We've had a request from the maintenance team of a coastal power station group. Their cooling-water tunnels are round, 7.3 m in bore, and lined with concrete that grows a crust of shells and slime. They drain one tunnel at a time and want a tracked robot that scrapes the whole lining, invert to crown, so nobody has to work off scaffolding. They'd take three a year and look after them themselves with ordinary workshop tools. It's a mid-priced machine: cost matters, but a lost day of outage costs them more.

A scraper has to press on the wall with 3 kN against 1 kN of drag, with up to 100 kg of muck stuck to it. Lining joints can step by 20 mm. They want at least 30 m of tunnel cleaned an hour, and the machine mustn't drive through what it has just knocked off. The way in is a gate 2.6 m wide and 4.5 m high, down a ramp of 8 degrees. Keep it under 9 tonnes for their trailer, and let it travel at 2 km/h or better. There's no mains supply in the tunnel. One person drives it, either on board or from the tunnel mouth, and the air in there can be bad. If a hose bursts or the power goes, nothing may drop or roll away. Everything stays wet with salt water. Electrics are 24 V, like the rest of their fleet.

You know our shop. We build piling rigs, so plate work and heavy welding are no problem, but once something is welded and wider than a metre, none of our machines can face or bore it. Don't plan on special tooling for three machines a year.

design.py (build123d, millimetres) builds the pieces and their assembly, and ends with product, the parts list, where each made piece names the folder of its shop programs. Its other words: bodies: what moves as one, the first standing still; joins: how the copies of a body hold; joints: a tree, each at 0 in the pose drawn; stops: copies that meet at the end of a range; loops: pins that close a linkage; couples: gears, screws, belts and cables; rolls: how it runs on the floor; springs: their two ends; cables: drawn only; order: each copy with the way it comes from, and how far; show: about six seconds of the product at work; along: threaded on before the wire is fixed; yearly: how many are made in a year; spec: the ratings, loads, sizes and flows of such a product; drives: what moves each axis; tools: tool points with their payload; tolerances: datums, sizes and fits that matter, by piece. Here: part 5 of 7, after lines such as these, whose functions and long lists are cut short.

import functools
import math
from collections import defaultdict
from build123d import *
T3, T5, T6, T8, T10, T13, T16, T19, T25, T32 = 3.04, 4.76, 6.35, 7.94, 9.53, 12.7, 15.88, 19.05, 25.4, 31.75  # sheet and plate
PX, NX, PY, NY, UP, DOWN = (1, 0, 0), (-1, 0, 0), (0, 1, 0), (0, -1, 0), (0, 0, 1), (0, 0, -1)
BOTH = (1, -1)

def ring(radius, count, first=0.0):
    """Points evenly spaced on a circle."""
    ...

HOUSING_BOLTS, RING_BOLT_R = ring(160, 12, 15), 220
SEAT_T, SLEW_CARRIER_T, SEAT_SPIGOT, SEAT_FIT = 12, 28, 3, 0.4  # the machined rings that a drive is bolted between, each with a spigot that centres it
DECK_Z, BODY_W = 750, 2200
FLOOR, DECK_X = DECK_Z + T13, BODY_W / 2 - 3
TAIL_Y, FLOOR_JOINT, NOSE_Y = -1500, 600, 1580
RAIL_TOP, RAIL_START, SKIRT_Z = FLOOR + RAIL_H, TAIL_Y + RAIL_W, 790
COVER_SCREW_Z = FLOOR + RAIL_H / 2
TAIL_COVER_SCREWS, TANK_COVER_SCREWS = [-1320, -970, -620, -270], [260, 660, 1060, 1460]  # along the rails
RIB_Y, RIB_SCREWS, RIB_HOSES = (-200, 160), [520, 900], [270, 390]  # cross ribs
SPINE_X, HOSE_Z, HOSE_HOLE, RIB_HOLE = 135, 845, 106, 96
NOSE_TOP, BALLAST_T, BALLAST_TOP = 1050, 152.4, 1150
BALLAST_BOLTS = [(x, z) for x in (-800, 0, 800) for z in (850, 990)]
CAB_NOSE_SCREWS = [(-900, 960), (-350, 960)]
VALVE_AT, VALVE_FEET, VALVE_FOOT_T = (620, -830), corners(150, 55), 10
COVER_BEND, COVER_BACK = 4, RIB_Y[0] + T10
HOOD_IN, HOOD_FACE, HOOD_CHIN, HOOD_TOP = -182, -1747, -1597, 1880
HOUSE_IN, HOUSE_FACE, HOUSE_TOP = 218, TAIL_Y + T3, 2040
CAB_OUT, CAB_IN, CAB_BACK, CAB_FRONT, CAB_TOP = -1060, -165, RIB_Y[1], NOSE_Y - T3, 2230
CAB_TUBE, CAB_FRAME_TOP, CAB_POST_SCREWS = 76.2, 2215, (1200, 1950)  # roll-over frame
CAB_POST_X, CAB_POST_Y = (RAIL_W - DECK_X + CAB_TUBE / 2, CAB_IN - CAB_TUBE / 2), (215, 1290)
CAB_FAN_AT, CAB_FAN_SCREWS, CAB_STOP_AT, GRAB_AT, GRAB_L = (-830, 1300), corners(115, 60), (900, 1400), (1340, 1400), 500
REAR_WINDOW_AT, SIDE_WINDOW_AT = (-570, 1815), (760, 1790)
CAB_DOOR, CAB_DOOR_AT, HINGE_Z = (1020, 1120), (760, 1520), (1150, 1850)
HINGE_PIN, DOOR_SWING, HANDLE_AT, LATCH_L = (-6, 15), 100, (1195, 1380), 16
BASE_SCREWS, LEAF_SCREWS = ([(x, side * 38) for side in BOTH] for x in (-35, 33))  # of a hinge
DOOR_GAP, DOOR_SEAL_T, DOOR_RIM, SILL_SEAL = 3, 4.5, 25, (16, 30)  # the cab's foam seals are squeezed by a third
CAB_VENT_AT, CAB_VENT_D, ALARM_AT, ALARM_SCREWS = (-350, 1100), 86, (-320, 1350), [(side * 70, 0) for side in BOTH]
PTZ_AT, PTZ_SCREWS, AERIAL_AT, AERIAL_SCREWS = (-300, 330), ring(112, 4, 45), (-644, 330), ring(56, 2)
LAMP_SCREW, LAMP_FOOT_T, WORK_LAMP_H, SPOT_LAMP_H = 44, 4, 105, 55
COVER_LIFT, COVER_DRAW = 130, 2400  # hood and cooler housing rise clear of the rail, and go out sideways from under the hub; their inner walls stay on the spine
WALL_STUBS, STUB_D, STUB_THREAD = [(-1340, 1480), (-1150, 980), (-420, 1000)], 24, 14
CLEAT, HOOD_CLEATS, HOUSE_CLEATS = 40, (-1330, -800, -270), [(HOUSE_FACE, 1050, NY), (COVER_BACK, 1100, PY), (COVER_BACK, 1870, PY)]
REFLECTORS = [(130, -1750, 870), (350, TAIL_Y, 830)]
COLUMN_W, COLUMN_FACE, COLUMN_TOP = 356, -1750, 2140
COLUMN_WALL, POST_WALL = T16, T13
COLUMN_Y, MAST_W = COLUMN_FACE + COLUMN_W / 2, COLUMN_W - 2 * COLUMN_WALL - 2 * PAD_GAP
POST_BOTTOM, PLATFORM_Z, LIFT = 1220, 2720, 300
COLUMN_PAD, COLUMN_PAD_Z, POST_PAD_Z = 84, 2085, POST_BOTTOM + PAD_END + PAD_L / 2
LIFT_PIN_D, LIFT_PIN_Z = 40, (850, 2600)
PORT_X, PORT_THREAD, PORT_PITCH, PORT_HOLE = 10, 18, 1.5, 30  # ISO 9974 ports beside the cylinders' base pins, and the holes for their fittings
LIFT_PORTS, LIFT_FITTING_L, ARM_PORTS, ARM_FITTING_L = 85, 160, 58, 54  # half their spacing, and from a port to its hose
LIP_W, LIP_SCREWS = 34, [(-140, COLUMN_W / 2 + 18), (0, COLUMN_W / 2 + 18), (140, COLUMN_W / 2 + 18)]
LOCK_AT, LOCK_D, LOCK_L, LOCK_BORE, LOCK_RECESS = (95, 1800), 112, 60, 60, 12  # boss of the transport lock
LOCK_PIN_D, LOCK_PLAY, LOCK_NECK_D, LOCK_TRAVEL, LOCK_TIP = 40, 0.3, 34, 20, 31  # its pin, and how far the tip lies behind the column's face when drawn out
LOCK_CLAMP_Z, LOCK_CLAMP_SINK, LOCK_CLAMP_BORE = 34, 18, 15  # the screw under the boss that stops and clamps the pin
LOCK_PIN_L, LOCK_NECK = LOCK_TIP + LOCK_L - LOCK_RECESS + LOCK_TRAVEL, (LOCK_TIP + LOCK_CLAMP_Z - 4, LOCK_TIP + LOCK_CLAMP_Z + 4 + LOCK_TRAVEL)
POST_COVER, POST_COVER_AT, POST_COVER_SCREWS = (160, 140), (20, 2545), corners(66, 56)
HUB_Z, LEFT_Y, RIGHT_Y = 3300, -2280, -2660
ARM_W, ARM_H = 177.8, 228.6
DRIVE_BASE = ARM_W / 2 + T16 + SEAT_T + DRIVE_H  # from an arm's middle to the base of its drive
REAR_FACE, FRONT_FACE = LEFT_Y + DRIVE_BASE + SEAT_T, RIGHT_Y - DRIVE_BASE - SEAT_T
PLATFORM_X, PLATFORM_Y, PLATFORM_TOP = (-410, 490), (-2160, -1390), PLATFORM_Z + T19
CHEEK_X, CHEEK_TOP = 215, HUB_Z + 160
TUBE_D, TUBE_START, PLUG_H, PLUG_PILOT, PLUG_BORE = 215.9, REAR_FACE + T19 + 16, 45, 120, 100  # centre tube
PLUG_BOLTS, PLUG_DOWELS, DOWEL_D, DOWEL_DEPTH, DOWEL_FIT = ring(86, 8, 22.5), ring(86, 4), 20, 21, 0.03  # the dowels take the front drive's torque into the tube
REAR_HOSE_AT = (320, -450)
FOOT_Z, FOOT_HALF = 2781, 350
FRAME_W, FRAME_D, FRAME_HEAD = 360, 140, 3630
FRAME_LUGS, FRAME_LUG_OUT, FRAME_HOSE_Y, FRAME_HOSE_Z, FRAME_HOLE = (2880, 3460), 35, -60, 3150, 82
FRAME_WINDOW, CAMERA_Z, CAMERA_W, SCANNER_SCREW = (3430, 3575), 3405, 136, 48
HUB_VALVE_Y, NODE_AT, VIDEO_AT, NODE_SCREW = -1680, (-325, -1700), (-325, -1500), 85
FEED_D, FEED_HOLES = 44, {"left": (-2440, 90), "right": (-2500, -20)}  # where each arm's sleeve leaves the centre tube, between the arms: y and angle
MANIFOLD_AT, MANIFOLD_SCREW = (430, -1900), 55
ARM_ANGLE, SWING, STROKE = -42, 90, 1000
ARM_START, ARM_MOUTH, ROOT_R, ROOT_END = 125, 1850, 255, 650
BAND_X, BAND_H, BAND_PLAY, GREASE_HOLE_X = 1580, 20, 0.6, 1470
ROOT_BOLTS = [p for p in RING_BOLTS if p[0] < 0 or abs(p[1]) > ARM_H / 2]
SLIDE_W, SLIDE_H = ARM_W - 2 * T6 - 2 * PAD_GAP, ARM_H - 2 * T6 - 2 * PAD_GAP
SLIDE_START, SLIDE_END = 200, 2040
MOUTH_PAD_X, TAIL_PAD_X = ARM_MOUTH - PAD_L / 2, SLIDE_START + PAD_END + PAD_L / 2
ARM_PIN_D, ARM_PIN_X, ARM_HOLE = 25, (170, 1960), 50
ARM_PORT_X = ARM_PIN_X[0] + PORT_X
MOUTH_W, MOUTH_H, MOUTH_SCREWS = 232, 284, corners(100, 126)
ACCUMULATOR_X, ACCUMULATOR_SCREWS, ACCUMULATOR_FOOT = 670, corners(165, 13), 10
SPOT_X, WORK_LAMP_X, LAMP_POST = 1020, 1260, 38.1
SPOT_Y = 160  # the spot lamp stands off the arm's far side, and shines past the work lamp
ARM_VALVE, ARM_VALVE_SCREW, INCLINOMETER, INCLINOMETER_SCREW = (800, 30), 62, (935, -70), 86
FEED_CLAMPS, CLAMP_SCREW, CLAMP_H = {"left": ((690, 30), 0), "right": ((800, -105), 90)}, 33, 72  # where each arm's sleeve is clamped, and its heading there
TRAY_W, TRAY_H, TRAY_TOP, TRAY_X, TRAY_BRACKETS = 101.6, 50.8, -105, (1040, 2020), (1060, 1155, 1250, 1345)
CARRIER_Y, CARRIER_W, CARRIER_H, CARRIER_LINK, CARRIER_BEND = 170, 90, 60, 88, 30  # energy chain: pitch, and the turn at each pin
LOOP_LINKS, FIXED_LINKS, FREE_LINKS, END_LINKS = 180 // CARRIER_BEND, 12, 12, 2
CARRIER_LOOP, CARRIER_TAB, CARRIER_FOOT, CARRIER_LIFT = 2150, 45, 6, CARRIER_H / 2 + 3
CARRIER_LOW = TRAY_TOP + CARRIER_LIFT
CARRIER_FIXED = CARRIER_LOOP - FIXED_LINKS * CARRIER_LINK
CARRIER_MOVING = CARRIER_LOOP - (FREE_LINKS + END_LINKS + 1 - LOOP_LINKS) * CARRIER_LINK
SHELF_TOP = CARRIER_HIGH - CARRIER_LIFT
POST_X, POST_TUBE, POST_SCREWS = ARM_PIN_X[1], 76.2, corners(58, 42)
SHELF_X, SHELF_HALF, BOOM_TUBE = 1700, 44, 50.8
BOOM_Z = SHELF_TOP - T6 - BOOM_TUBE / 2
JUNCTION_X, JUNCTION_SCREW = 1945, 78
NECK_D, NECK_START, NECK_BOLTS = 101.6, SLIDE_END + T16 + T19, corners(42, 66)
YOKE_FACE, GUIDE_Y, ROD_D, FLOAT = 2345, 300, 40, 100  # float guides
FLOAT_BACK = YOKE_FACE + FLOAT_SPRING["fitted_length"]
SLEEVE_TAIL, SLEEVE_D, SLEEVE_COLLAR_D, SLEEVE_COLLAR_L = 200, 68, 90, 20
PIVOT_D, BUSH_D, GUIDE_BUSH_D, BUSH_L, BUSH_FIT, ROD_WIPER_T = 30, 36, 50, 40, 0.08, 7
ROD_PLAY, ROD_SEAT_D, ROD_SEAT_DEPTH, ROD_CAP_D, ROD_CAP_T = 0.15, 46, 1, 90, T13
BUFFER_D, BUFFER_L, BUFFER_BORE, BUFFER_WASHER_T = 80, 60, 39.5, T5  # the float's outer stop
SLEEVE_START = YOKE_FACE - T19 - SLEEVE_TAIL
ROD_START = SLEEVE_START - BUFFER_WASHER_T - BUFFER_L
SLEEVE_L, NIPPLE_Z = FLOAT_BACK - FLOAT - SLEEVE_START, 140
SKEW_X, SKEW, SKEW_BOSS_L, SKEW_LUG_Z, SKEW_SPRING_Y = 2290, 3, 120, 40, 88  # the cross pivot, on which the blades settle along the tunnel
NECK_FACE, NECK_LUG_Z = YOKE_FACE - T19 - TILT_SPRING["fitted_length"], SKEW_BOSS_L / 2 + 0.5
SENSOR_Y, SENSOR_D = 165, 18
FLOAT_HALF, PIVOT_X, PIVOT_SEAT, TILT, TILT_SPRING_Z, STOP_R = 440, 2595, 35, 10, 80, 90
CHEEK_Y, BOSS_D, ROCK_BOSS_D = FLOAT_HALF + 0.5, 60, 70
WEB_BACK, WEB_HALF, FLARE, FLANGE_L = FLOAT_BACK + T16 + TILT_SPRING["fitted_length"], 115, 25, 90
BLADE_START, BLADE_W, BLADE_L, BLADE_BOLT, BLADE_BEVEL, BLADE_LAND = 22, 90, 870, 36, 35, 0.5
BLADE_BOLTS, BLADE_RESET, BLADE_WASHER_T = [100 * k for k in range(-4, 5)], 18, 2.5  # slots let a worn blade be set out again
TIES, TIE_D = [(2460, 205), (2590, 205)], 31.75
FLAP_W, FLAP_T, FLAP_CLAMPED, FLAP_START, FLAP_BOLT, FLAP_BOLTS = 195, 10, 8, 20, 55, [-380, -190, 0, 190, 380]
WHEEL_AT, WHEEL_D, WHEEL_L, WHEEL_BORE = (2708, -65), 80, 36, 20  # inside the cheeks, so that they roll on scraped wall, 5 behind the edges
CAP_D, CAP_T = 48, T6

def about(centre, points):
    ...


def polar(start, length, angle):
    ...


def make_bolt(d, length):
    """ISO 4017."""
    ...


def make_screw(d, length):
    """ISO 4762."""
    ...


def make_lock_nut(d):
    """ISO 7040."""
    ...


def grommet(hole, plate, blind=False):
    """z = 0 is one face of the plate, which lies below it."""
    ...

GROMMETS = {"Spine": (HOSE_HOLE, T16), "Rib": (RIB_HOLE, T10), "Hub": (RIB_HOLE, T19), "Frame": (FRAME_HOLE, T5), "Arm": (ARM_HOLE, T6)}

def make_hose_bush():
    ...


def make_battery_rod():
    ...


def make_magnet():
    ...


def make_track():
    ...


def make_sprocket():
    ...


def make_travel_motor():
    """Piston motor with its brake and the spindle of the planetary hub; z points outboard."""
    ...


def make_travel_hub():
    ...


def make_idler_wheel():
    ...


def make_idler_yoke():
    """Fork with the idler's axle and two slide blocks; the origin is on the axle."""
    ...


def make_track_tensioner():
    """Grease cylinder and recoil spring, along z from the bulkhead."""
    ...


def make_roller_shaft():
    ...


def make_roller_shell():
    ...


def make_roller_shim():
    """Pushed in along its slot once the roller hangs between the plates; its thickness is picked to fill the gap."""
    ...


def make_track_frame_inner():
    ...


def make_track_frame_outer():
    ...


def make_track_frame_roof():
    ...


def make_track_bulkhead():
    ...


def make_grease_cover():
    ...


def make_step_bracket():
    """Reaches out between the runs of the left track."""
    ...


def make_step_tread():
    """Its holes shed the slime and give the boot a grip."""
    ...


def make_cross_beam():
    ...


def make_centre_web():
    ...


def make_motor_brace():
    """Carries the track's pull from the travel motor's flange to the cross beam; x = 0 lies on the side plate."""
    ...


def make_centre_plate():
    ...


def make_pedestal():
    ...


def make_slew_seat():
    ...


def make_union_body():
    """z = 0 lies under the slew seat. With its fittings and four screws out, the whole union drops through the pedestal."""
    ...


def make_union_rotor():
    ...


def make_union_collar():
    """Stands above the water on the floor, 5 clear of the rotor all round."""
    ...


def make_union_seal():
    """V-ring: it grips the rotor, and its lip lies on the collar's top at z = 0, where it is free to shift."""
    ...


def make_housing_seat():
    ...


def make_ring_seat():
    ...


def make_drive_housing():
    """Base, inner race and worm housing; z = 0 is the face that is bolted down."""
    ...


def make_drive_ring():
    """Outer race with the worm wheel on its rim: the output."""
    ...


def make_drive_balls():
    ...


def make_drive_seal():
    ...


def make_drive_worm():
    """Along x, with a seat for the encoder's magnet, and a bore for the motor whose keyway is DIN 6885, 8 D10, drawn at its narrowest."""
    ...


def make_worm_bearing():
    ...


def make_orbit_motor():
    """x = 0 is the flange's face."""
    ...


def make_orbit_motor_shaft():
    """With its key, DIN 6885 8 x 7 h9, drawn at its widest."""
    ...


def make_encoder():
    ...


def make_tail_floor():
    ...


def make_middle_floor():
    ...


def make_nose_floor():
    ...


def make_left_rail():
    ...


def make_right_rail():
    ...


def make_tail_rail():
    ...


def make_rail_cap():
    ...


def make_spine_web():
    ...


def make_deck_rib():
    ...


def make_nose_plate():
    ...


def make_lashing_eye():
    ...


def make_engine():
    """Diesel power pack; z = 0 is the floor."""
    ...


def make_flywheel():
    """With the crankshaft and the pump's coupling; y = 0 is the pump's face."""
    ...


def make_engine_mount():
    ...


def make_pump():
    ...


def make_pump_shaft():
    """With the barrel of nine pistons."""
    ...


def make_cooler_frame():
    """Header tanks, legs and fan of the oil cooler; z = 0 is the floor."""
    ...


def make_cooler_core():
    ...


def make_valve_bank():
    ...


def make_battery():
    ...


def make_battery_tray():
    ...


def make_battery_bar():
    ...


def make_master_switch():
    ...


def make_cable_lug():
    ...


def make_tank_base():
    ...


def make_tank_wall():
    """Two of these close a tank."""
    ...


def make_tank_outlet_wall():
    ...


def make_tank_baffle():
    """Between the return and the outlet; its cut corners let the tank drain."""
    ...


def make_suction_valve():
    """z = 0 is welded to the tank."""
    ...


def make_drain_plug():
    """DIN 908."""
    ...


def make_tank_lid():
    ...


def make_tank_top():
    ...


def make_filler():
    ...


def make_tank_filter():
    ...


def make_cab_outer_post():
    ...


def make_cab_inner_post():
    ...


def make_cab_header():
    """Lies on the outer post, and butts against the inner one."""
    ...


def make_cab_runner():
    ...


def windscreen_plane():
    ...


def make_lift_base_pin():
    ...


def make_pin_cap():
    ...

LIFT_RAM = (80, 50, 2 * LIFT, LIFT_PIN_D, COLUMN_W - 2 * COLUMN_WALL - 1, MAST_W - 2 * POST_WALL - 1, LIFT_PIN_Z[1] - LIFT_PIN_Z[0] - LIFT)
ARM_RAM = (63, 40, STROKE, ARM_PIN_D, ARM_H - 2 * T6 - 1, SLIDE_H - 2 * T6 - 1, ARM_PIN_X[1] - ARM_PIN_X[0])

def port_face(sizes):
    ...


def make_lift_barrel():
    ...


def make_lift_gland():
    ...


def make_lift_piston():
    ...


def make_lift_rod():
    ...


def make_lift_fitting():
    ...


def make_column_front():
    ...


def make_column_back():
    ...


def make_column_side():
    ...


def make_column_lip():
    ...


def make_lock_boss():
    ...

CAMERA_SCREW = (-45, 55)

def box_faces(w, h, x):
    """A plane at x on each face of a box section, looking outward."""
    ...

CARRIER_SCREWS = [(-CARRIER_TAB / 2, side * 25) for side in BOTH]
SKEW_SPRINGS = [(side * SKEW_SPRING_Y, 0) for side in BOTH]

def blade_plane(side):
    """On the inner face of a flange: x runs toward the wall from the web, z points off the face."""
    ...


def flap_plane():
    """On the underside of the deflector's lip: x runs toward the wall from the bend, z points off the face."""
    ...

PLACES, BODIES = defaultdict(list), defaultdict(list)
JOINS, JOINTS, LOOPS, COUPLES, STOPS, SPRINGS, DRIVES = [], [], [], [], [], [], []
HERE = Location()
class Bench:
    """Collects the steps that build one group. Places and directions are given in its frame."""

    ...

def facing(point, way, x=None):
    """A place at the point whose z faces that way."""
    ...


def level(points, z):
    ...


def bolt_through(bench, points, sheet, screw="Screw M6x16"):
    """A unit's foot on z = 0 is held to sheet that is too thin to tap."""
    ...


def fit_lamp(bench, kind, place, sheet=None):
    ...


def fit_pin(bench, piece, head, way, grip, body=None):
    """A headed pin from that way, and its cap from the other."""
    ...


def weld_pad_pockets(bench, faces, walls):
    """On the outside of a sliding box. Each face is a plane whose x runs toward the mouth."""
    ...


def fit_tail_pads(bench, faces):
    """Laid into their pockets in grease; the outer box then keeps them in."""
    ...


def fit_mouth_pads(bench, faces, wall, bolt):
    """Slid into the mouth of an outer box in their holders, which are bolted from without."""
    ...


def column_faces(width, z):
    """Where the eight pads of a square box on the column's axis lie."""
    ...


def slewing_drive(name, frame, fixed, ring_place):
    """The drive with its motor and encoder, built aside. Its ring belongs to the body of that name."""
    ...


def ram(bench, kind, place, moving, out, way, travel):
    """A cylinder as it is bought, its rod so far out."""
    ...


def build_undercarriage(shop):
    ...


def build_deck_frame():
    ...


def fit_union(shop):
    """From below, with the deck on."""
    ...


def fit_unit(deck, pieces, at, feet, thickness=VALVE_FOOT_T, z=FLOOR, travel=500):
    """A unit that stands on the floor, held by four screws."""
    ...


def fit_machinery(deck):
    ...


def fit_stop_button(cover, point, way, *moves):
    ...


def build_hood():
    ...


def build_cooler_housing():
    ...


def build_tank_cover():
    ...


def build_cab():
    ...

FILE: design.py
def fit_cab_door(cab, wall):
    skin, edge = CAB_OUT - T3 - DOOR_GAP, CAB_DOOR_AT[0] - CAB_DOOR[0] / 2
    cab.put("Door seal", facing((CAB_OUT - T3, *CAB_DOOR_AT), NX, PY), NX, 50, glue=[wall])
    door = cab.put("Cab door", Pos(skin, 0, 0), NX, 50, "door")
    for z in HINGE_Z:
        hinge = cab.at(facing((CAB_OUT - T3, edge, z), NX, PY))
        hinge.step([hinge.copy("Hinge base"), hinge.copy("Hinge leaf", HERE, "door")], UP, 50)
        bolt_through(hinge, BASE_SCREWS, T3)
        bolt_through(hinge.at(Pos(0, 0, DOOR_GAP + T3), "door"), LEAF_SCREWS, T3)
    latch = cab.at(facing((skin - T3, *HANDLE_AT), NX, PY), "latch")
    unit = latch.step([latch.copy("Latch body", HERE, "door"), latch.copy("Latch handle")], UP, 50)
    latch.at(HERE, "door").screws("Panel nut", [(0, 0, -T3)], DOWN, 30)
    cam = latch.put("Latch cam", HERE, DOWN, 30)
    latch.screws("Screw M6x10", [(0, 0, -LATCH_L - 2)], DOWN, 20)
    hinge.joint("door", "hinge", "slew", (HINGE_PIN[0], 0, HINGE_PIN[1]), NY, range=[0, DOOR_SWING], after={"latch": 90}, holds_by=[cam, wall])
    latch.joint("latch", "hinge", "door", (0, 0, 0), UP, range=[0, 90], holds_by=unit)
    cab.put("Side glass", facing((skin - T3, *SIDE_WINDOW_AT), NX, PY), NX, 50, "door", glue=[door])


def fit_cab(deck, web):
    cab, outer, rear, inner, front = build_cab()
    fit_cab_door(cab, outer)
    cab.put("Rear glass", facing((REAR_WINDOW_AT[0], CAB_BACK - T3, REAR_WINDOW_AT[1]), NY, PX), NY, 50, glue=[rear])
    cab.put("Side glass", facing((CAB_IN + T3, *SIDE_WINDOW_AT), PX, PY), PX, 50, glue=[inner])
    for piece, at, screws in (("Dome camera", PTZ_AT, PTZ_SCREWS), ("Aerial", AERIAL_AT, AERIAL_SCREWS)):
        cab.put(piece, Pos(*at, CAB_TOP + T5), UP, 50)
        bolt_through(cab.at(Pos(*at, CAB_TOP + T5)), screws, T5, "Screw M6x20")
    fan = cab.at(facing((CAB_FAN_AT[0], CAB_FRONT, CAB_FAN_AT[1]), NY, PX))
    fan.put("Cab fan", HERE, UP, 50)
    bolt_through(fan, CAB_FAN_SCREWS, T3)
    alarm = cab.at(facing((ALARM_AT[0], CAB_FRONT, ALARM_AT[1]), NY, PX))
    alarm.put("Gas alarm", HERE, UP, 50)
    bolt_through(alarm, ALARM_SCREWS, T3)
    cab.screws("Cab vent", [(CAB_VENT_AT[0], CAB_BACK - T3, CAB_VENT_AT[1])], NY, 25, snap=[rear])
    deck.take(cab, UP, 1500)  # onto a bead of sealant along the rail, the rib and the nose plate
    deck.put("Sill seal", Pos((CAB_IN + T3 - SPINE_X - T16) / 2, 0, RAIL_TOP), UP, 200, glue=[inner, web])
    deck.then((150, 0, 0))
    deck.screws("Bolt M8x12", [(CAB_IN + T3, y, z) for y in CAB_POST_Y for z in CAB_POST_SCREWS], PX, 25)
    fit_stop_button(deck, (CAB_IN, *CAB_STOP_AT), NX, (-150, 0, 400), (0, 1000, 0))  # at the driver's right hand
    deck.screws("Bolt M8x12", [(x, CAB_FRONT, z) for x, z in CAB_NOSE_SCREWS], NY, 130)
    deck.then((0, 0, 1300))
    deck.screws("Bolt M8x12", [(-x, CAB_BACK - T3, COVER_SCREW_Z) for x in RIB_SCREWS], NY, 150)
    screen = windscreen_plane().offset(T3)
    deck.put("Windscreen", screen.location, screen.z_dir, 50, glue=[front])


def fit_tail_covers(deck):
    """Last of all, so that they come off again with the hub parked and the engine dead."""
    hood_cleats = [((HOOD_IN - CLEAT / 2, y, HOOD_TOP), UP) for y in HOOD_CLEATS]
    house_cleats = [((HOUSE_IN + CLEAT / 2, y, z), way) for y, z, way in HOUSE_CLEATS]
    for side, piece, x, cleats, cover in ((-1, "Hood inner wall", HOOD_IN, hood_cleats, build_hood()), (1, "Cooler inner wall", HOUSE_IN, house_cleats, build_cooler_housing())):
        inner, out = Bench(piece.lower(), "slew"), (side, 0, 0)
        wall = inner.put(piece)
        for at, way in cleats:
            inner.put("Wall cleat", facing(at, way, PX), out, 50, weld=[wall])
        deck.take(inner, out, 16)
        deck.then((0, 0, 20 if side > 0 else 330), (0, -1700, 0))  # over the hoses, and out past the column
        deck.screws("Bolt M8x12", [(x, *p) for p in WALL_STUBS], out, 25)
        deck.take(cover, UP, COVER_LIFT)
        deck.then((side * COVER_DRAW, 0, 0))
        deck.screws("Bolt M8x12", [(side * (DECK_X + T3), y, COVER_SCREW_Z) for y in TAIL_COVER_SCREWS], out, 25)
        deck.screws("Bolt M8x12", [(side * across, COVER_BACK + T3, COVER_SCREW_Z) for across in RIB_SCREWS], PY, 25)
        for at, way in cleats:
            deck.screws("Bolt M8x12", [Vector(at) + Vector(way) * T3], way, 25)


def fit_tank_cover(deck):
    deck.take(build_tank_cover(), UP, 1000)
    deck.screws("Bolt M8x12", [(DECK_X + T3, y, COVER_SCREW_Z) for y in TANK_COVER_SCREWS], PX, 25)
    deck.screws("Bolt M8x12", [(x, CAB_BACK - T3, COVER_SCREW_Z) for x in RIB_SCREWS], NY, 25)


def build_hub_frame():
    hub = Bench("hub frame", "lift")
    post, wall = hub.at(Pos(0, COLUMN_Y, 0)), Pos(0, -MAST_W / 2, 0)
    back = post.put("Post face", Rot(0, 0, 180) * wall)
    sides = [post.put("Post side", Rot(0, 0, 90 * side) * wall, (side, 0, 0), 100, weld=[back]) for side in BOTH]
    front = post.put("Post face", wall, NY, 100, weld=sides)
    platform = hub.put("Platform", Pos(0, 0, PLATFORM_Z), UP, 100, weld=[back, front, *sides])
    for side, plate in zip(BOTH, sides):
        hub.put("Platform gusset", Pos(side * (MAST_W + T13) / 2, 0, 0), DOWN, 100, weld=[plate, platform])
    rear = hub.put("Hub rear plate", Pos(0, REAR_FACE, HUB_Z), UP, 100, weld=[platform])
    for side in BOTH:
        hub.put("Hub cheek", Pos(side * (CHEEK_X + T16 / 2), 0, 0), PY, 100, weld=[platform, rear])
    tube = hub.put("Centre tube", facing((0, TUBE_START, HUB_Z), NY, PX), NY, 100, weld=[rear])
    plug = hub.put("Tube plug", facing((0, FRONT_FACE, HUB_Z), NY, PX), NY, 50, weld=[tube])
    hub.put("Rear guard", Pos(0, 0, HUB_Z), UP, 250, weld=[rear])
    faces = column_faces(MAST_W, POST_PAD_Z)
    weld_pad_pockets(hub, faces, [plate for plate in (front, sides[0], back, sides[1]) for _ in BOTH])
    hub.put("Housing seat", facing((0, REAR_FACE, HUB_Z), NY, PX), NY, 950, glue=[rear])
    fit_tail_pads(hub, faces)
    hub.put("Tube trim", facing((0, TUBE_START, HUB_Z), PY), PY, 30, clamp=[tube])
    for y, angle in FEED_HOLES.values():
        port = hub.at(Pos(0, y, HUB_Z) * Rot(0, 90 - angle, 0))
        port.put("Hose bush", Pos(0, 0, TUBE_D / 2 - 1.75 * T13), UP, 40, press=[tube])
    hub.screws("Hub grommet", [(REAR_HOSE_AT[0], REAR_FACE + T19, HUB_Z + REAR_HOSE_AT[1])], PY, 30, snap=[rear])
    fit_unit(hub, ["Valve bank"], (0, HUB_VALVE_Y), VALVE_FEET, z=PLATFORM_TOP, travel=200)
    for piece, at in (("Hub node", NODE_AT), ("Video switch", VIDEO_AT)):
        hub.put(piece, Pos(*at, PLATFORM_TOP), UP, 100)
        hub.screws("Screw M6x16", level(about(at, [(0, side * NODE_SCREW) for side in BOTH]), PLATFORM_TOP + LAMP_FOOT_T), UP, 20)
    hub.put("Bulkhead manifold", Pos(*MANIFOLD_AT, PLATFORM_Z), DOWN, 50)
    hub.screws("Screw M12x35", level(about(MANIFOLD_AT, [(0, side * MANIFOLD_SCREW) for side in BOTH]), PLATFORM_TOP), UP, 40)
    return hub, plug


def build_front_frame():
    front = Bench("front plate", "lift", Pos(0, FRONT_FACE - T19, 0))
    whole = front.at(Pos(0, T19 - FRONT_FACE, 0))
    plate = whole.put("Hub front plate", Pos(0, FRONT_FACE, HUB_Z))
    whole.put("Hub foot", Pos(0, 0, FOOT_Z), DOWN, 50, weld=[plate])
    whole.put("Front guard", Pos(0, 0, HUB_Z), UP, 250, weld=[plate])
    for side in BOTH:
        for z in FRAME_LUGS:
            front.put("Frame lug", Pos(side * (FRAME_W / 2 - T5 - T10 / 2), 0, z), NY, 50, weld=[plate])
    whole.put("Housing seat", facing((0, FRONT_FACE, HUB_Z), PY, PX), PY, 50, glue=[plate])
    frame = Bench("front frame", "lift", front.frame)
    channel = frame.put("Front frame")
    frame.put("Frame cap", Pos(0, 0, FRAME_HEAD), UP, 50, weld=[channel])
    cradle = frame.at(Pos(0, -FRAME_D, CAMERA_Z))
    cradle.put("Camera cradle", HERE, NY, 50, weld=[channel])
    cradle.put("Hub camera", HERE, NY, 120)
    for side in BOTH:
        cradle.screws("Screw M6x16", [(side * (CAMERA_W / 2 + T5), *CAMERA_SCREW)], (side, 0, 0), 20)
    scanner = frame.at(facing((0, -FRAME_D, HUB_Z), NY, PX))
    scanner.put("Scanner", HERE, UP, 120)
    bolt_through(scanner, [(side * SCANNER_SCREW, 0) for side in BOTH], T5, "Screw M6x20")
    for side in BOTH:
        frame.screws("Frame grommet", [(side * FRAME_W / 2, FRAME_HOSE_Y, FRAME_HOSE_Z)], (side, 0, 0), 20, snap=[channel])
    return front, frame


def arm_frame(name):
    """Both arms have the same box and root: the left one is turned half round about the upright."""
    return Pos(0, RIGHT_Y if name == "right" else LEFT_Y, HUB_Z) * Rot(0, 0, 0 if name == "right" else 180) * Rot(0, -ARM_ANGLE, 0)


def carrier_side(name):
    """Which side of that arm faces away from the machine."""
    return -1 if name == "right" else 1


def carrier_pins(name):
    """Where each link that rolls begins, and last the pin of the moving end."""
    at, turn, places = (CARRIER_LOOP, CARRIER_LOW), 0, []
    for k in range(FREE_LINKS + 1):
        turn += CARRIER_BEND * (k < LOOP_LINKS)
        places.append(Pos(at[0], carrier_side(name) * CARRIER_Y, at[1]) * Rot(0, -turn, 0))
        at = polar(at, CARRIER_LINK, turn)
    return places


def fit_carrier(arm, name):
    """The energy chain: its lower run is fixed to the tray, and its upper one to the shelf of the sliding box."""
    y, body, telescope = carrier_side(name) * CARRIER_Y, f"{name} swing", f"{name} telescope"
    *pins, last = carrier_pins(name)
    # all links are alike; those that the stroke never bends are drawn as one piece at each end
    chain = [arm.copy("Carrier run", Pos(CARRIER_FIXED, y, CARRIER_LOW))]
    for k, pin in enumerate(pins):
        link, bent = f"{name} link {k + 1}", CARRIER_BEND * (k < LOOP_LINKS)
        chain.append(arm.copy("Carrier link", pin, link))
        arm.joint(link, "hinge", body, pin.position, NY, range=[-bent - 2, CARRIER_BEND - bent + 2], limp=True)
        body = link
    chain.append(arm.copy("Carrier end", last, telescope))
    arm.step(chain[:1], UP, 100)
    arm.steps.extend({"put": [copy], "in_place": "opened"} for copy in chain[1:])  # each link is sprung over the pins of the one before
    LOOPS.append({"between": [body, telescope], "at": arm.point(last.position), "axis": arm.way(PY)})
    arm.screws("Screw M6x16", level(about((CARRIER_FIXED, y), CARRIER_SCREWS), TRAY_TOP + CARRIER_FOOT), UP, 25)
    arm.at(HERE, telescope).screws("Screw M6x16", level(about((CARRIER_MOVING, y), CARRIER_SCREWS), SHELF_TOP + CARRIER_FOOT), UP, 25)


def build_arm(name):
    swing, telescope, out = f"{name} swing", f"{name} telescope", carrier_side(name)
    arm, flip, top = Bench(f"{name} arm", swing, arm_frame(name)), Rot(0, 0, 90 - 90 * out), ARM_H / 2
    box = arm.put("Arm box")
    arm.put("Arm tail cap", Pos(ARM_START, 0, 0), NX, 50, weld=[box])
    root = arm.put("Arm root", Pos(0, -ARM_W / 2, 0), NY, 50, weld=[box])
    arm.put("Arm band", Pos(BAND_X, 0, -BAND_PLAY / 2), PX, 300, weld=[box])
    arm.put("Arm collar", Pos(ARM_MOUTH, 0, 0), PX, 50, weld=[box])
    for face in box_faces(ARM_W, ARM_H, MOUTH_PAD_X)[2:]:
        arm.at(face.location).put("Mouth doubler", HERE, UP, 50, weld=[box])
    arm.put("Valve plate", Pos(0, out * (ARM_W + T10) / 2, 0), (0, out, 0), 50, weld=[box])
    lamp_post = arm.put("Lamp post", Pos(SPOT_X, 0, top + LAMP_POST / 2) * flip, UP, 50, weld=[box])
    arm.put("Lamp seat", Pos(SPOT_X, -out * SPOT_Y, top + LAMP_POST), UP, 50, weld=[lamp_post])
    for piece, x in (("Accumulator seat", ACCUMULATOR_X), ("Lamp seat", WORK_LAMP_X)):
        arm.put(piece, Pos(x, 0, top), UP, 50, weld=[box])
    brackets = [arm.put("Tray bracket", Pos(x, 0, 0) * flip, DOWN, 100, weld=[box]) for x in TRAY_BRACKETS]
    arm.put("Carrier tray", Pos(0, out * CARRIER_Y, TRAY_TOP - TRAY_H / 2), (0, out, 0), 100, weld=brackets)
    arm.put("Ring seat", facing((0, -ARM_W / 2 - T16, 0), NY, PX), NY, 50, glue=[root])
    arm.screws("Arm grommet", [(ARM_PORT_X, ARM_W / 2, 0)], PY, 20, snap=[box])
    barrel, gland, piston, rod_copy = ram(arm, "Arm", Pos(ARM_PIN_X[0], 0, 0), telescope, 0, PX, 1800)
    fit_pin(arm, "Arm base pin", (ARM_PIN_X[0], 0, top), UP, ARM_H)
    arm.put("Holding valve", facing((ARM_PORT_X, port_face(ARM_RAM), 0), PY, PX), PY, 70)
    arm.screws("Banjo bolt", [(ARM_PORT_X, port_face(ARM_RAM), side * ARM_PORTS) for side in BOTH], PY, 100)
    slide = Bench(f"{name} slide", telescope, arm.frame)
    inner = slide.put("Slide box")
    slide.put("Slide end", Pos(SLIDE_END, 0, 0), PX, 50, weld=[inner])
    faces = box_faces(SLIDE_W, SLIDE_H, TAIL_PAD_X)
    weld_pad_pockets(slide, faces, [inner] * len(faces))
    fit_tail_pads(slide, faces)
    arm.take(slide, PX, 1850)
    fit_mouth_pads(arm, box_faces(ARM_W, ARM_H, MOUTH_PAD_X), T6, "Bolt M10x16")
    for face in box_faces(ARM_W, ARM_H, GREASE_HOLE_X):
        arm.screws("Arm plug", [face.origin], face.z_dir, 20, snap=[box])
    mouth = ARM_MOUTH + T13
    arm.put("Arm wiper", Pos(mouth, 0, 0), PX, 500)
    arm.screws("Wiper spacer", [(mouth, y, z) for y, z in MOUTH_SCREWS], PX, 20)
    arm.put("Arm wiper frame", Pos(mouth + T5, 0, 0), PX, 500)
    arm.screws("Bolt M8x20", [(mouth + T5 + T6, y, z) for y, z in MOUTH_SCREWS], PX, 25)
    sliding = arm.at(HERE, telescope)
    fit_pin(sliding, "Arm rod pin", (ARM_PIN_X[1], 0, SLIDE_H / 2), UP, SLIDE_H)
    post = Bench(f"{name} carrier post", telescope, arm.frame)
    foot = post.put("Post foot", Pos(POST_X, 0, SLIDE_H / 2))
    tube = post.put("Carrier post", Pos(POST_X, 0, SLIDE_H / 2 + T6), UP, 50, weld=[foot])
    boom = post.put("Carrier boom", Pos(0, 0, BOOM_Z) * Rot(90 - 90 * out, 0, 0), UP, 50, weld=[tube])
    post.put("Carrier shelf", Pos(0, 0, SHELF_TOP - T6 / 2) * Rot(90 - 90 * out, 0, 0), UP, 50, weld=[boom])
    arm.take(post, UP, 100)
    sliding.screws("Screw M6x16", level(about((POST_X, 0), POST_SCREWS), SLIDE_H / 2 + T6), UP, 25)
    camera = sliding.at(facing((JUNCTION_X, -out * BOOM_TUBE / 2, BOOM_Z), (0, -out, 0), PX))
    camera.put("Head camera", HERE, UP, 50)
    camera.screws("Screw M6x10", [(side * JUNCTION_SCREW, 0, LAMP_FOOT_T) for side in BOTH], UP, 20)
    arm.put("Accumulator", Pos(ACCUMULATOR_X, 0, top + T10), UP, 50)
    arm.screws("Screw M6x16", level(about((ACCUMULATOR_X, 0), ACCUMULATOR_SCREWS), top + T10 + ACCUMULATOR_FOOT), UP, 25)
    fit_lamp(arm, "Spot", Pos(SPOT_X, -out * SPOT_Y, top + LAMP_POST + T10))
    fit_lamp(arm, "Work", Pos(WORK_LAMP_X, 0, top + T10))
    for piece, (x, z), screw, pitch, foot in (("Arm valve", ARM_VALVE, "Bolt M8x16", ARM_VALVE_SCREW, 7), ("Inclinometer", INCLINOMETER, "Screw M6x10", INCLINOMETER_SCREW, LAMP_FOOT_T)):
        seat = arm.at(facing((x, out * (ARM_W / 2 + T10), z), (0, out, 0), PX))
        seat.put(piece, HERE, UP, 50)
        seat.screws(screw, [(0, side * pitch, foot) for side in BOTH], UP, 20)
    (x, z), heading = FEED_CLAMPS[name]
    clamp = arm.at(Pos(x, out * (ARM_W / 2 + T10), z) * Rot(0, -heading, 0) * Rot(-90 * out, 0, 0))
    clamp.put("Hose clamp", HERE, UP, 50)
    clamp.screws("Screw M6x80", [(0, side * CLAMP_SCREW, CLAMP_H) for side in BOTH], UP, 90)
    fit_carrier(arm, name)
    # the heads are longer than the arms' planes are apart, so the controller keeps the arms 30 degrees from each other by their encoders: one at a time passes over the crown or the invert
    arm.joint(swing, "hinge", "lift", (0, 0, 0), NY, range=[-SWING - ARM_ANGLE, SWING - ARM_ANGLE])
    arm.joint(telescope, "slide", swing, (MOUTH_PAD_X, 0, 0), PX, range=[0, STROKE])
    STOPS.extend([{"joint": telescope, "at": 0, "between": [piston, barrel]}, {"joint": telescope, "at": STROKE, "between": [piston, gland]}])
    # the controller sets the arm valve's pressure so that the float sensor reads the blades' 3 kN: 1.5 to 2.5 MPa, the most with the arm level, when dry pads take 5 kN
    # while it scrapes, the holding valve is open to the accumulator and the arm valve, which relieves a fifth above its setting: a bump pushes the arm in with 14 kN at most, where 18 would lift a track,
    # and the controller draws it in once the float is more than 20 past its set reading, or when a lip stops the swing and its encoder stands still with the valve open. Without current, or if a hose bursts, the holding valve locks the cylinder: that is its brake
    DRIVES.append({"joint": telescope, "by": [barrel, rod_copy], "rated": 12000, "peak": 15000, "speed": 100, "brake": True})
    return arm

def build_rocker(name):
    rocker = Bench(f"{name} rocker", f"{name} tilt", arm_frame(name))
    carrier = rocker.put("Blade carrier")
    cheeks = [rocker.put("Head cheek", Pos(0, side * (CHEEK_Y + T10 / 2), 0), (0, side, 0), 50, weld=[carrier]) for side in BOTH]
    rocker.put("Deflector", HERE, DOWN, 150, weld=cheeks)
    for x, z in TIES:
        rocker.put("Head tie", Pos(x, 0, z), UP, 100, weld=cheeks)
    rocker.screws("Spring spigot", [(WEB_BACK, 0, side * TILT_SPRING_Z) for side in BOTH], NX, 30, weld=[carrier])
    seats = [facing((PIVOT_X, side * CHEEK_Y, 0), (0, side, 0)) for side in BOTH]
    bosses = [rocker.put("Pivot boss", seat, (0, side, 0), 50, weld=[cheek]) for side, seat, cheek in zip(BOTH, seats, cheeks)]
    for side, seat, boss in zip(BOTH, seats, bosses):
        rocker.put("Guide bush", seat, (0, side, 0), 60, press=[boss])
    for side in BOTH:
        blade = rocker.at(blade_plane(side).location * Pos(BLADE_START, 0, 0))
        blade.put("Blade", HERE, PX, 100)
        blade.screws("Blade washer", [(BLADE_BOLT, y, T6) for y in BLADE_BOLTS], UP, 20)
        blade.screws("Bolt M12x35", [(BLADE_BOLT, y, T6 + BLADE_WASHER_T) for y in BLADE_BOLTS], UP, 40)
        blade.screws("Lock nut M12", [(BLADE_BOLT, y, -T8) for y in BLADE_BOLTS], DOWN, 20)
    for side in BOTH:
        wheel, axle = f"{name} wheel {1 + (side < 0)}", rocker.at(facing((WHEEL_AT[0], side * CHEEK_Y, WHEEL_AT[1]), (0, -side, 0)))
        axle.put("Wheel sleeve", HERE, UP, 50)
        axle.put("Guide wheel", Pos(0, 0, 0.5), UP, 50, wheel)
        axle.put("Pin cap", Pos(0, 0, WHEEL_L + 1), UP, 20)
        axle.screws("Bolt M12x70", [(0, 0, WHEEL_L + 1 + CAP_T)], UP, 80)
        axle.screws("Lock nut M12", [(0, 0, -T10)], DOWN, 25)
        axle.joint(wheel, "hinge", f"{name} tilt", (0, 0, WHEEL_L / 2), UP)
    lip = rocker.at(flap_plane().location)
    lip.put("Flap", HERE, UP, 50)
    lip.put("Flap bar", Pos(0, 0, FLAP_CLAMPED), UP, 30)
    lip.screws("Bolt M8x30", [(FLAP_BOLT, y, FLAP_CLAMPED + T5) for y in FLAP_BOLTS], UP, 35)
    lip.screws("Lock nut M8", [(FLAP_BOLT, y, -T5) for y in FLAP_BOLTS], DOWN, 15)
    return rocker, cheeks


def build_yoke(name):
    """With the float's two guides, the cross pivot's boss and the float sensor."""
    bench = Bench(f"{name} yoke", f"{name} skew", arm_frame(name))
    yoke = bench.put("Yoke", Pos(YOKE_FACE, 0, 0) * Rot(90 + 90 * carrier_side(name), 0, 0))
    lugs = [bench.put("Yoke lug", Pos(SKEW_X, 0, side * SKEW_LUG_Z), NX, 50, weld=[yoke]) for side in BOTH]
    boss = bench.put("Skew boss", Pos(SKEW_X, 0, 0) * Rot(0, 0, 20), UP, 130, weld=lugs)
    bench.screws("Spring spigot", [(YOKE_FACE - T19, *p) for p in SKEW_SPRINGS], NX, 30, weld=[yoke])
    guides = [bench.at(facing((SLEEVE_START, side * GUIDE_Y, 0), PX, (0, side, 0))) for side in BOTH]
    sleeves = [guide.put("Guide sleeve", HERE, UP, 240, weld=[yoke]) for guide in guides]
    for guide, sleeve in zip(guides, sleeves):
        for z, way in ((ROD_WIPER_T, DOWN), (SLEEVE_L - ROD_WIPER_T, UP)):
            mouth = guide.at(facing((0, 0, z), way))
            mouth.put("Guide bush", Pos(0, 0, -BUSH_L), UP, 60, press=[sleeve])
            mouth.put("Rod wiper", HERE, UP, 20, press=[sleeve])
        guide.screws("Grease nipple", [(SLEEVE_D / 2, 0, NIPPLE_Z)], PX, 15)
    for side in BOTH:
        bench.put("Bush", facing((SKEW_X, 0, side * (SKEW_BOSS_L / 2 - BUSH_L)), (0, 0, side)), (0, 0, side), 60, press=[boss])
    bench.at(Pos(SKEW_X, 0, 0) * Rot(0, 0, 20)).screws("Grease nipple", [(0, BOSS_D / 2, 0)], PY, 15)
    bench.screws("Float sensor", [(YOKE_FACE, -carrier_side(name) * SENSOR_Y, 0)], PX, 60)
    return bench, yoke, sleeves


def fit_neck(arm, name):
    """The neck, and the yoke on its sprung cross pivot."""
    telescope, skew = f"{name} telescope", f"{name} skew"
    neck = Bench(f"{name} neck", telescope, arm.frame)
    flange = neck.put("Neck flange", Pos(NECK_START - T19, 0, 0))
    tube = neck.put("Neck", Pos(NECK_START, 0, 0), PX, 50, weld=[flange])
    plate = neck.put("Neck plate", Pos(NECK_FACE, 0, 0), PX, 50, weld=[tube])
    lugs = [neck.put("Neck lug", Pos(SKEW_X, 0, side * (NECK_LUG_Z + T16 / 2)), PX, 50, weld=[plate]) for side in BOTH]
    neck.screws("Spring spigot", [(NECK_FACE, *p) for p in SKEW_SPRINGS], PX, 30, weld=[plate])
    arm.take(neck, PX, 50)
    arm.screws("Screw M12x35", [(NECK_START, y, z) for y, z in NECK_BOLTS], PX, 40)
    for y, z in SKEW_SPRINGS:
        ends = [(x, y, z) for x in (NECK_FACE, YOKE_FACE - T19)]
        spring = arm.put("Tilt spring", facing(ends[0], PX), PX, 50)
        SPRINGS.append({"copy": spring, "from": [telescope, arm.point(ends[0])], "to": [skew, arm.point(ends[1])]})
    bench, yoke, sleeves = build_yoke(name)
    arm.take(bench, PX, 300)
    fit_pin(arm, "Skew pin", (SKEW_X, 0, NECK_LUG_Z + T16), UP, 2 * (NECK_LUG_Z + T16))
    arm.joint(skew, "hinge", telescope, (SKEW_X, 0, 0), UP, range=[-SKEW, SKEW], holds_by="load")
    STOPS.extend({"joint": skew, "at": side * SKEW, "between": [yoke, lugs[0]]} for side in BOTH)
    return sleeves


def fit_head(shop, name):
    skew, floating, tilt = f"{name} skew", f"{name} float", f"{name} tilt"
    arm, guides = shop.at(arm_frame(name), f"{name} telescope"), [facing((ROD_START, side * GUIDE_Y, 0), PX) for side in BOTH]
    sleeves = fit_neck(arm, name)
    head = Bench(f"{name} head", floating, arm_frame(name))
    plate = head.put("Float plate", Pos(FLOAT_BACK, 0, 0))
    for side in BOTH:
        head.put("Pivot lug", Pos(0, side * (FLOAT_HALF - T25 / 2), 0), PX, 50, weld=[plate])
    head.screws("Spring spigot", [(FLOAT_BACK + T16, 0, side * TILT_SPRING_Z) for side in BOTH], PX, 30, weld=[plate])
    for side, guide in zip(BOTH, guides):
        head.put("Guide rod", guide, NX, 50)
        head.screws("Bolt M20x45", [(FLOAT_BACK + T16, side * GUIDE_Y, 0)], PX, 50)
        ends = [(x, 0, side * TILT_SPRING_Z) for x in (FLOAT_BACK + T16, WEB_BACK)]
        spring = head.put("Tilt spring", facing(ends[0], PX), PX, 50)
        SPRINGS.append({"copy": spring, "from": [floating, head.point(ends[0])], "to": [tilt, head.point(ends[1])]})
    rocker, cheeks = build_rocker(name)
    head.take(rocker, PX, 500)
    stops, between_ties = [], [(0, 0, 100), (-200, 0, 300)]
    for side in BOTH:
        way, back = (0, side, 0), (0, -side, 0)
        head.put("Pivot pin", facing((PIVOT_X, side * FLOAT_HALF, 0), way), way, 80)
        head.put("Pin cap", facing((PIVOT_X, side * (FLOAT_HALF - T25), 0), back), back, 20)
        head.then(*between_ties)
        head.screws("Bolt M12x25", [(PIVOT_X, side * (FLOAT_HALF - T25 - CAP_T), 0)], back, 40)
        head.then(*between_ties)
        stops += head.screws("Screw M16x25", [(PIVOT_X, side * FLOAT_HALF, -STOP_R)], way, 50)
    for side in BOTH:
        ends = [(x, side * GUIDE_Y, 0) for x in (YOKE_FACE, FLOAT_BACK)]
        spring = arm.put("Float spring", facing(ends[0], PX), PX, 120, skew)
        SPRINGS.append({"copy": spring, "from": [skew, arm.point(ends[0])], "to": [floating, arm.point(ends[1])]})
    arm.take(head, PX, 520)
    washers = []
    for guide in guides:
        tail = arm.at(guide, floating)
        washers.append(tail.put("Buffer washer", Pos(0, 0, BUFFER_L), DOWN, 80))
        tail.put("Float buffer", HERE, DOWN, 80, glue=washers[-1:])
        tail.put("Rod cap", Pos(0, 0, -ROD_CAP_T), DOWN, 20)
        tail.screws("Screw M12x30", [(0, 0, -ROD_CAP_T)], DOWN, 35)
    arm.joint(floating, "slide", skew, (YOKE_FACE, 0, 0), PX, range=[-FLOAT, 0], holds_by="load")
    arm.joint(tilt, "hinge", floating, (PIVOT_X, 0, 0), PY, range=[-TILT, TILT], holds_by="load")
    STOPS.extend([{"joint": floating, "at": 0, "between": [washers[0], sleeves[0]]}, {"joint": floating, "at": -FLOAT, "between": [plate, sleeves[0]]},
                  *[{"joint": tilt, "at": side * TILT, "between": [stops[0], cheeks[0]]} for side in BOTH]])


def fit_column(shop):
    deck, hub = shop.at(HERE, "slew"), shop.at(HERE, "lift")
    frame, plug = build_hub_frame()
    shop.take(frame, UP, 1600)
    fit_pin(hub, "Lift rod pin", (MAST_W / 2 + T13, COLUMN_Y, LIFT_PIN_Z[1]), PX, MAST_W + 2 * T13)
    for turn in (0, 180):
        cover = hub.at(Pos(0, COLUMN_Y, 0) * Rot(0, 0, turn) * facing((POST_COVER_AT[0], -MAST_W / 2, POST_COVER_AT[1]), NY, PX))
        cover.put("Post cover", HERE, UP, 30)
        cover.screws("Screw M6x16", level(POST_COVER_SCREWS, T5), UP, 25)
    fit_mouth_pads(deck, column_faces(COLUMN_W, COLUMN_PAD_Z), COLUMN_WALL, "Bolt M10x25")
    for turn in (0, 180):
        mouth = deck.at(Pos(0, COLUMN_Y, COLUMN_TOP) * Rot(0, 0, turn))
        mouth.put("Column wiper", HERE, PY, 200)
        mouth.screws("Wiper spacer", level(LIP_SCREWS, 0), UP, 20)
        mouth.put("Column wiper frame", Pos(0, 0, T5), UP, 10)
        mouth.then((0, 200, 0))
        mouth.screws("Bolt M8x20", level(LIP_SCREWS, T5 + T6), UP, 30)
    # with the hub down, the pin is pushed through the post; the screw in its neck stops it at both ends, and clamps it there
    lock = deck.at(facing((LOCK_AT[0], COLUMN_FACE, LOCK_AT[1]), NY, PX), "transport lock")
    pin = lock.put("Lock pin", Pos(0, 0, -LOCK_TIP), UP, 110)
    lock.screws("Lock knob", [(0, 0, LOCK_PIN_L - LOCK_TIP)], UP, 30)
    screw, = lock.at(HERE, "slew").screws("Screw M8x25", [(0, -LOCK_NECK_D / 2 - 25, LOCK_CLAMP_Z)], NY, 50)
    lock.joint("transport lock", "slide", "slew", (0, 0, 0), DOWN, range=[0, LOCK_TRAVEL], after={"lift": -LIFT}, holds_by=[screw, pin])
    STOPS.extend({"joint": "transport lock", "at": at, "between": [pin, screw]} for at in (0, LOCK_TRAVEL))
    return plug


def fit_arms(shop, plug):
    hub = shop.at(HERE, "lift")
    rear, front = Pos(0, REAR_FACE - SEAT_T, HUB_Z) * Rot(90, 0, 0), Pos(0, FRONT_FACE + SEAT_T, HUB_Z) * Rot(0, 0, 180) * Rot(90, 0, 0)
    seat = Pos(0, -DRIVE_BASE, 0) * Rot(-90, 0, 0)
    ring_bolts = [(x, -ARM_W / 2, z) for x, z in ROOT_BOLTS]
    shop.take(slewing_drive("left swing", rear, "lift", rear.inverse() * arm_frame("left") * seat), NY, 950)
    hub.at(rear).screws("Bolt M16x55", level(HOUSING_BOLTS, -SEAT_T - T19), DOWN)
    shop.take(build_arm("left"), NY, 950)
    shop.at(arm_frame("left"), "left swing").screws("Bolt M16x55", ring_bolts, PY)
    right = build_arm("right")
    right.take(slewing_drive("right swing", front, "lift", front.inverse() * arm_frame("right") * seat), NY, 100)
    right.screws("Bolt M16x55", ring_bolts, PY)
    shop.take(right, NY, 600)
    plate, frame = build_front_frame()
    face = hub.at(facing((0, FRONT_FACE, HUB_Z), NY, PX))
    shop.take(plate, NY, 200)
    face.screws("Screw M16x40", level(PLUG_BOLTS, T19), UP)
    # with the screws tight, each dowel's hole is drilled and reamed through plate and plug in one setting; the dowel is tight in the plug, and the plate can be drawn off it
    for x, y in PLUG_DOWELS:
        face.put("Hub dowel", Pos(x, y, -DOWEL_DEPTH), UP, 60, press=[plug])
    face.screws("Bolt M16x55", level(HOUSING_BOLTS, T19), UP)
    shop.take(frame, NY, 200)
    for side in BOTH:
        hub.screws("Bolt M8x16", [(side * FRAME_W / 2, FRONT_FACE - T19 - FRAME_LUG_OUT, z) for z in FRAME_LUGS], (side, 0, 0), 25)


def build_robot():
    shop = Bench("robot", "chassis")
    build_undercarriage(shop)
    deck = shop.at(HERE, "slew")
    frame, column_front, tail_rail, left_web = build_deck_frame()
    shop.take(frame, UP, 100)
    deck.screws("Bolt M16x70", level(ring(RING_BOLT_R, 12), FLOOR), UP, 80)
    fit_union(shop)
    shop.joint("slew", "hinge", "chassis", (0, 0, DECK_Z), UP, range=[-180, 180])
    barrel, gland, piston, rod_copy = ram(deck, "Lift", Plane((0, COLUMN_Y, LIFT_PIN_Z[0]), x_dir=UP, z_dir=NX).location, "lift", LIFT, UP, 1400)
    fit_pin(deck, "Lift base pin", (COLUMN_W / 2, COLUMN_Y, LIFT_PIN_Z[0]), PX, COLUMN_W)
    deck.screws("Lift fitting", [(side * LIFT_PORTS, COLUMN_Y + port_face(LIFT_RAM), LIFT_PIN_Z[0] + PORT_X) for side in BOTH], PY, 220)
    deck.then((0, 0, 1600))
    shop.joint("lift", "slide", "slew", (0, COLUMN_Y, COLUMN_PAD_Z), UP, range=[-LIFT, LIFT])
    STOPS.extend([{"joint": "lift", "at": -LIFT, "between": [piston, barrel]}, {"joint": "lift", "at": LIFT, "between": [piston, gland]}])
    DRIVES.append({"joint": "lift", "by": [barrel, rod_copy], "rated": 50000, "peak": 80000, "speed": 40, "brake": True})  # 80 bore at 10 and 16 MPa; its brake is a holding valve
    fit_machinery(deck)
    fit_tank_cover(deck)
    fit_cab(deck, left_web)
    deck.put("Ballast", Pos(0, NOSE_Y + T19, 0), PY, 100)
    deck.screws("Bolt M16x170", [(x, NOSE_Y + T19 + BALLAST_T, z) for x, z in BALLAST_BOLTS], PY, 180)
    for at, plate in zip(REFLECTORS, (column_front, tail_rail)):
        deck.put("Reflector", facing(at, NY), NY, 20, glue=[plate])
    fit_arms(shop, fit_column(shop))
    for name in ("left", "right"):
        fit_head(shop, name)
    fit_tail_covers(deck)
    return shop.steps


ORDER = build_robot()


def copies(name, piece):
    return [place * piece for place in PLACES[name]]


if __name__ == "__main__":
    assembly = Compound(children=[
        *copies("Cross beam", make_cross_beam()),  # Cross beam
        *copies("Centre plate", make_centre_plate()),  # Centre plate
        *copies("Centre web", make_centre_web()),  # Centre web
        *copies("Pedestal", make_pedestal()),  # Pedestal
        *copies("Slew seat", make_slew_seat()),  # Slew seat
        *copies("Housing seat", make_housing_seat()),  # Housing seat
        *copies("Track frame inner", make_track_frame_inner()),  # Track frame inner
        *copies("Motor brace", make_motor_brace()),  # Motor brace
        *copies("Track bulkhead", make_track_bulkhead()),  # Track bulkhead
        *copies("Track frame roof", make_track_frame_roof()),  # Track frame roof
        *copies("Track frame outer", make_track_frame_outer()),  # Track frame outer
        *copies("Step bracket", make_step_bracket()),  # Step bracket
        *copies("Step tread", make_step_tread()),  # Step tread
        *copies("Hose bush", make_hose_bush()),  # Hose bush
        *copies("Drive housing", make_drive_housing()),  # Drive housing
        *copies("Drive ring", make_drive_ring()),  # Drive ring
        *copies("Drive worm", make_drive_worm()),  # Drive worm
        *copies("Drive balls", make_drive_balls()),  # Drive balls
        *copies("Drive seal", make_drive_seal()),  # Drive seal
        *copies("Worm bearing", make_worm_bearing()),  # Worm bearing
        *copies("Encoder magnet", make_magnet()),  # Encoder magnet
        *copies("Encoder", make_encoder()),  # Encoder
        *copies("Screw M6x16", make_screw(6, 16)),  # Screw M6x16
        *copies("Orbit motor", make_orbit_motor()),  # Orbit motor
        *copies("Orbit motor shaft", make_orbit_motor_shaft()),  # Orbit motor shaft
        *copies("Screw M12x30", make_screw(12, 30)),  # Screw M12x30
        *copies("Bolt M16x55", make_bolt(16, 55)),  # Bolt M16x55
        *copies("Union body", make_union_body()),  # Union body
        *copies("Union rotor", make_union_rotor()),  # Union rotor
        *copies("Idler wheel", make_idler_wheel()),  # Idler wheel
        *copies("Idler yoke", make_idler_yoke()),  # Idler yoke
        *copies("Track tensioner", make_track_tensioner()),  # Track tensioner
        *copies("Grease cover", make_grease_cover()),  # Grease cover
        *copies("Bolt M10x16", make_bolt(10, 16)),  # Bolt M10x16
        *copies("Roller shaft", make_roller_shaft()),  # Roller shaft
        *copies("Roller shell", make_roller_shell()),  # Roller shell
        *copies("Roller shim", make_roller_shim()),  # Roller shim
        *copies("Bolt M16x40", make_bolt(16, 40)),  # Bolt M16x40
        *copies("Travel motor", make_travel_motor()),  # Travel motor
        *copies("Travel hub", make_travel_hub()),  # Travel hub
        *copies("Sprocket", make_sprocket()),  # Sprocket
        *copies("Screw M16x40", make_screw(16, 40)),  # Screw M16x40
        *copies("Track", make_track()),  # Track
        *copies("Middle floor", make_middle_floor()),  # Middle floor
        *copies("Tail floor", make_tail_floor()),  # Tail floor
        *copies("Nose floor", make_nose_floor()),  # Nose floor
        *copies("Ring seat", make_ring_seat()),  # Ring seat
        *copies("Union collar", make_union_collar()),  # Union collar
        *copies("Column back", make_column_back()),  # Column back
        *copies("Column side", make_column_side()),  # Column side
        *copies("Column front", make_column_front()),  # Column front
        *copies("Column lip", make_column_lip()),  # Column lip
        *copies("Lock boss", make_lock_boss()),  # Lock boss
        *copies("Spine web", make_spine_web()),  # Spine web
        *copies("Right rail", make_right_rail()),  # Right rail
        *copies("Deck rib", make_deck_rib()),  # Deck rib
        *copies("Lashing eye", make_lashing_eye()),  # Lashing eye
        *copies("Left rail", make_left_rail()),  # Left rail
        *copies("Cab outer post", make_cab_outer_post()),  # Cab outer post
        *copies("Cab inner post", make_cab_inner_post()),  # Cab inner post
        *copies("Cab header", make_cab_header()),  # Cab header
        *copies("Cab runner", make_cab_runner()),  # Cab runner
        *copies("Battery tray", make_battery_tray()),  # Battery tray
        *copies("Tail rail", make_tail_rail()),  # Tail rail
        *copies("Rail cap", make_rail_cap()),  # Rail cap
        *copies("Nose plate", make_nose_plate()),  # Nose plate
        *copies("Spine grommet", grommet(*GROMMETS["Spine"])),  # Spine grommet
        *copies("Spine plug", grommet(*GROMMETS["Spine"], blind=True)),  # Spine plug
        *copies("Rib grommet", grommet(*GROMMETS["Rib"])),  # Rib grommet
        *copies("Rib plug", grommet(*GROMMETS["Rib"], blind=True)),  # Rib plug
        *copies("Union seal", make_union_seal()),  # Union seal
        *copies("Bolt M10x20", make_bolt(10, 20)),  # Bolt M10x20
        *copies("Lift barrel", make_lift_barrel()),  # Lift barrel
        *copies("Lift gland", make_lift_gland()),  # Lift gland
        *copies("Lift piston", make_lift_piston()),  # Lift piston
        *copies("Lift rod", make_lift_rod()),  # Lift rod
        *copies("Lift base pin", make_lift_base_pin()),  # Lift base pin
        *copies("Pin cap", make_pin_cap()),  # Pin cap
        *copies("Bolt M12x25", make_bolt(12, 25)),  # Bolt M12x25
        *copies("Lift fitting", make_lift_fitting()),  # Lift fitting
        *copies("Engine mount", make_engine_mount()),  # Engine mount
        *copies("Engine", make_engine()),  # Engine
        *copies("Flywheel", make_flywheel()),  # Flywheel
        *copies("Pump", make_pump()),  # Pump
        *copies("Pump shaft", make_pump_shaft()),  # Pump shaft
        *copies("Cooler frame", make_cooler_frame()),  # Cooler frame
        *copies("Cooler core", make_cooler_core()),  # Cooler core
        *copies("Valve bank", make_valve_bank()),  # Valve bank
        *copies("Battery rod", make_battery_rod()),  # Battery rod
        *copies("Lock nut M8", make_lock_nut(8)),  # Lock nut M8
        *copies("Battery", make_battery()),  # Battery
        *copies("Battery bar", make_battery_bar()),  # Battery bar
        *copies("Master switch", make_master_switch()),  # Master switch
        *copies("Cable lug", make_cable_lug()),  # Cable lug
        *copies("Tank base", make_tank_base()),  # Tank base
        *copies("Tank wall", make_tank_wall()),  # Tank wall
        *copies("Tank baffle", make_tank_baffle()),  # Tank baffle
        *copies("Tank outlet wall", make_tank_outlet_wall()),  # Tank outlet wall
        *copies("Tank top", make_tank_top()),  # Tank top
        *copies("Suction valve", make_suction_valve()),  # Suction valve
        *copies("Drain plug", make_drain_plug()),  # Drain plug
        *copies("Tank lid", make_tank_lid()),  # Tank lid
        *copies("Tank filter", make_tank_filter()),  # Tank filter
        *copies("Filler", make_filler()),  # Filler
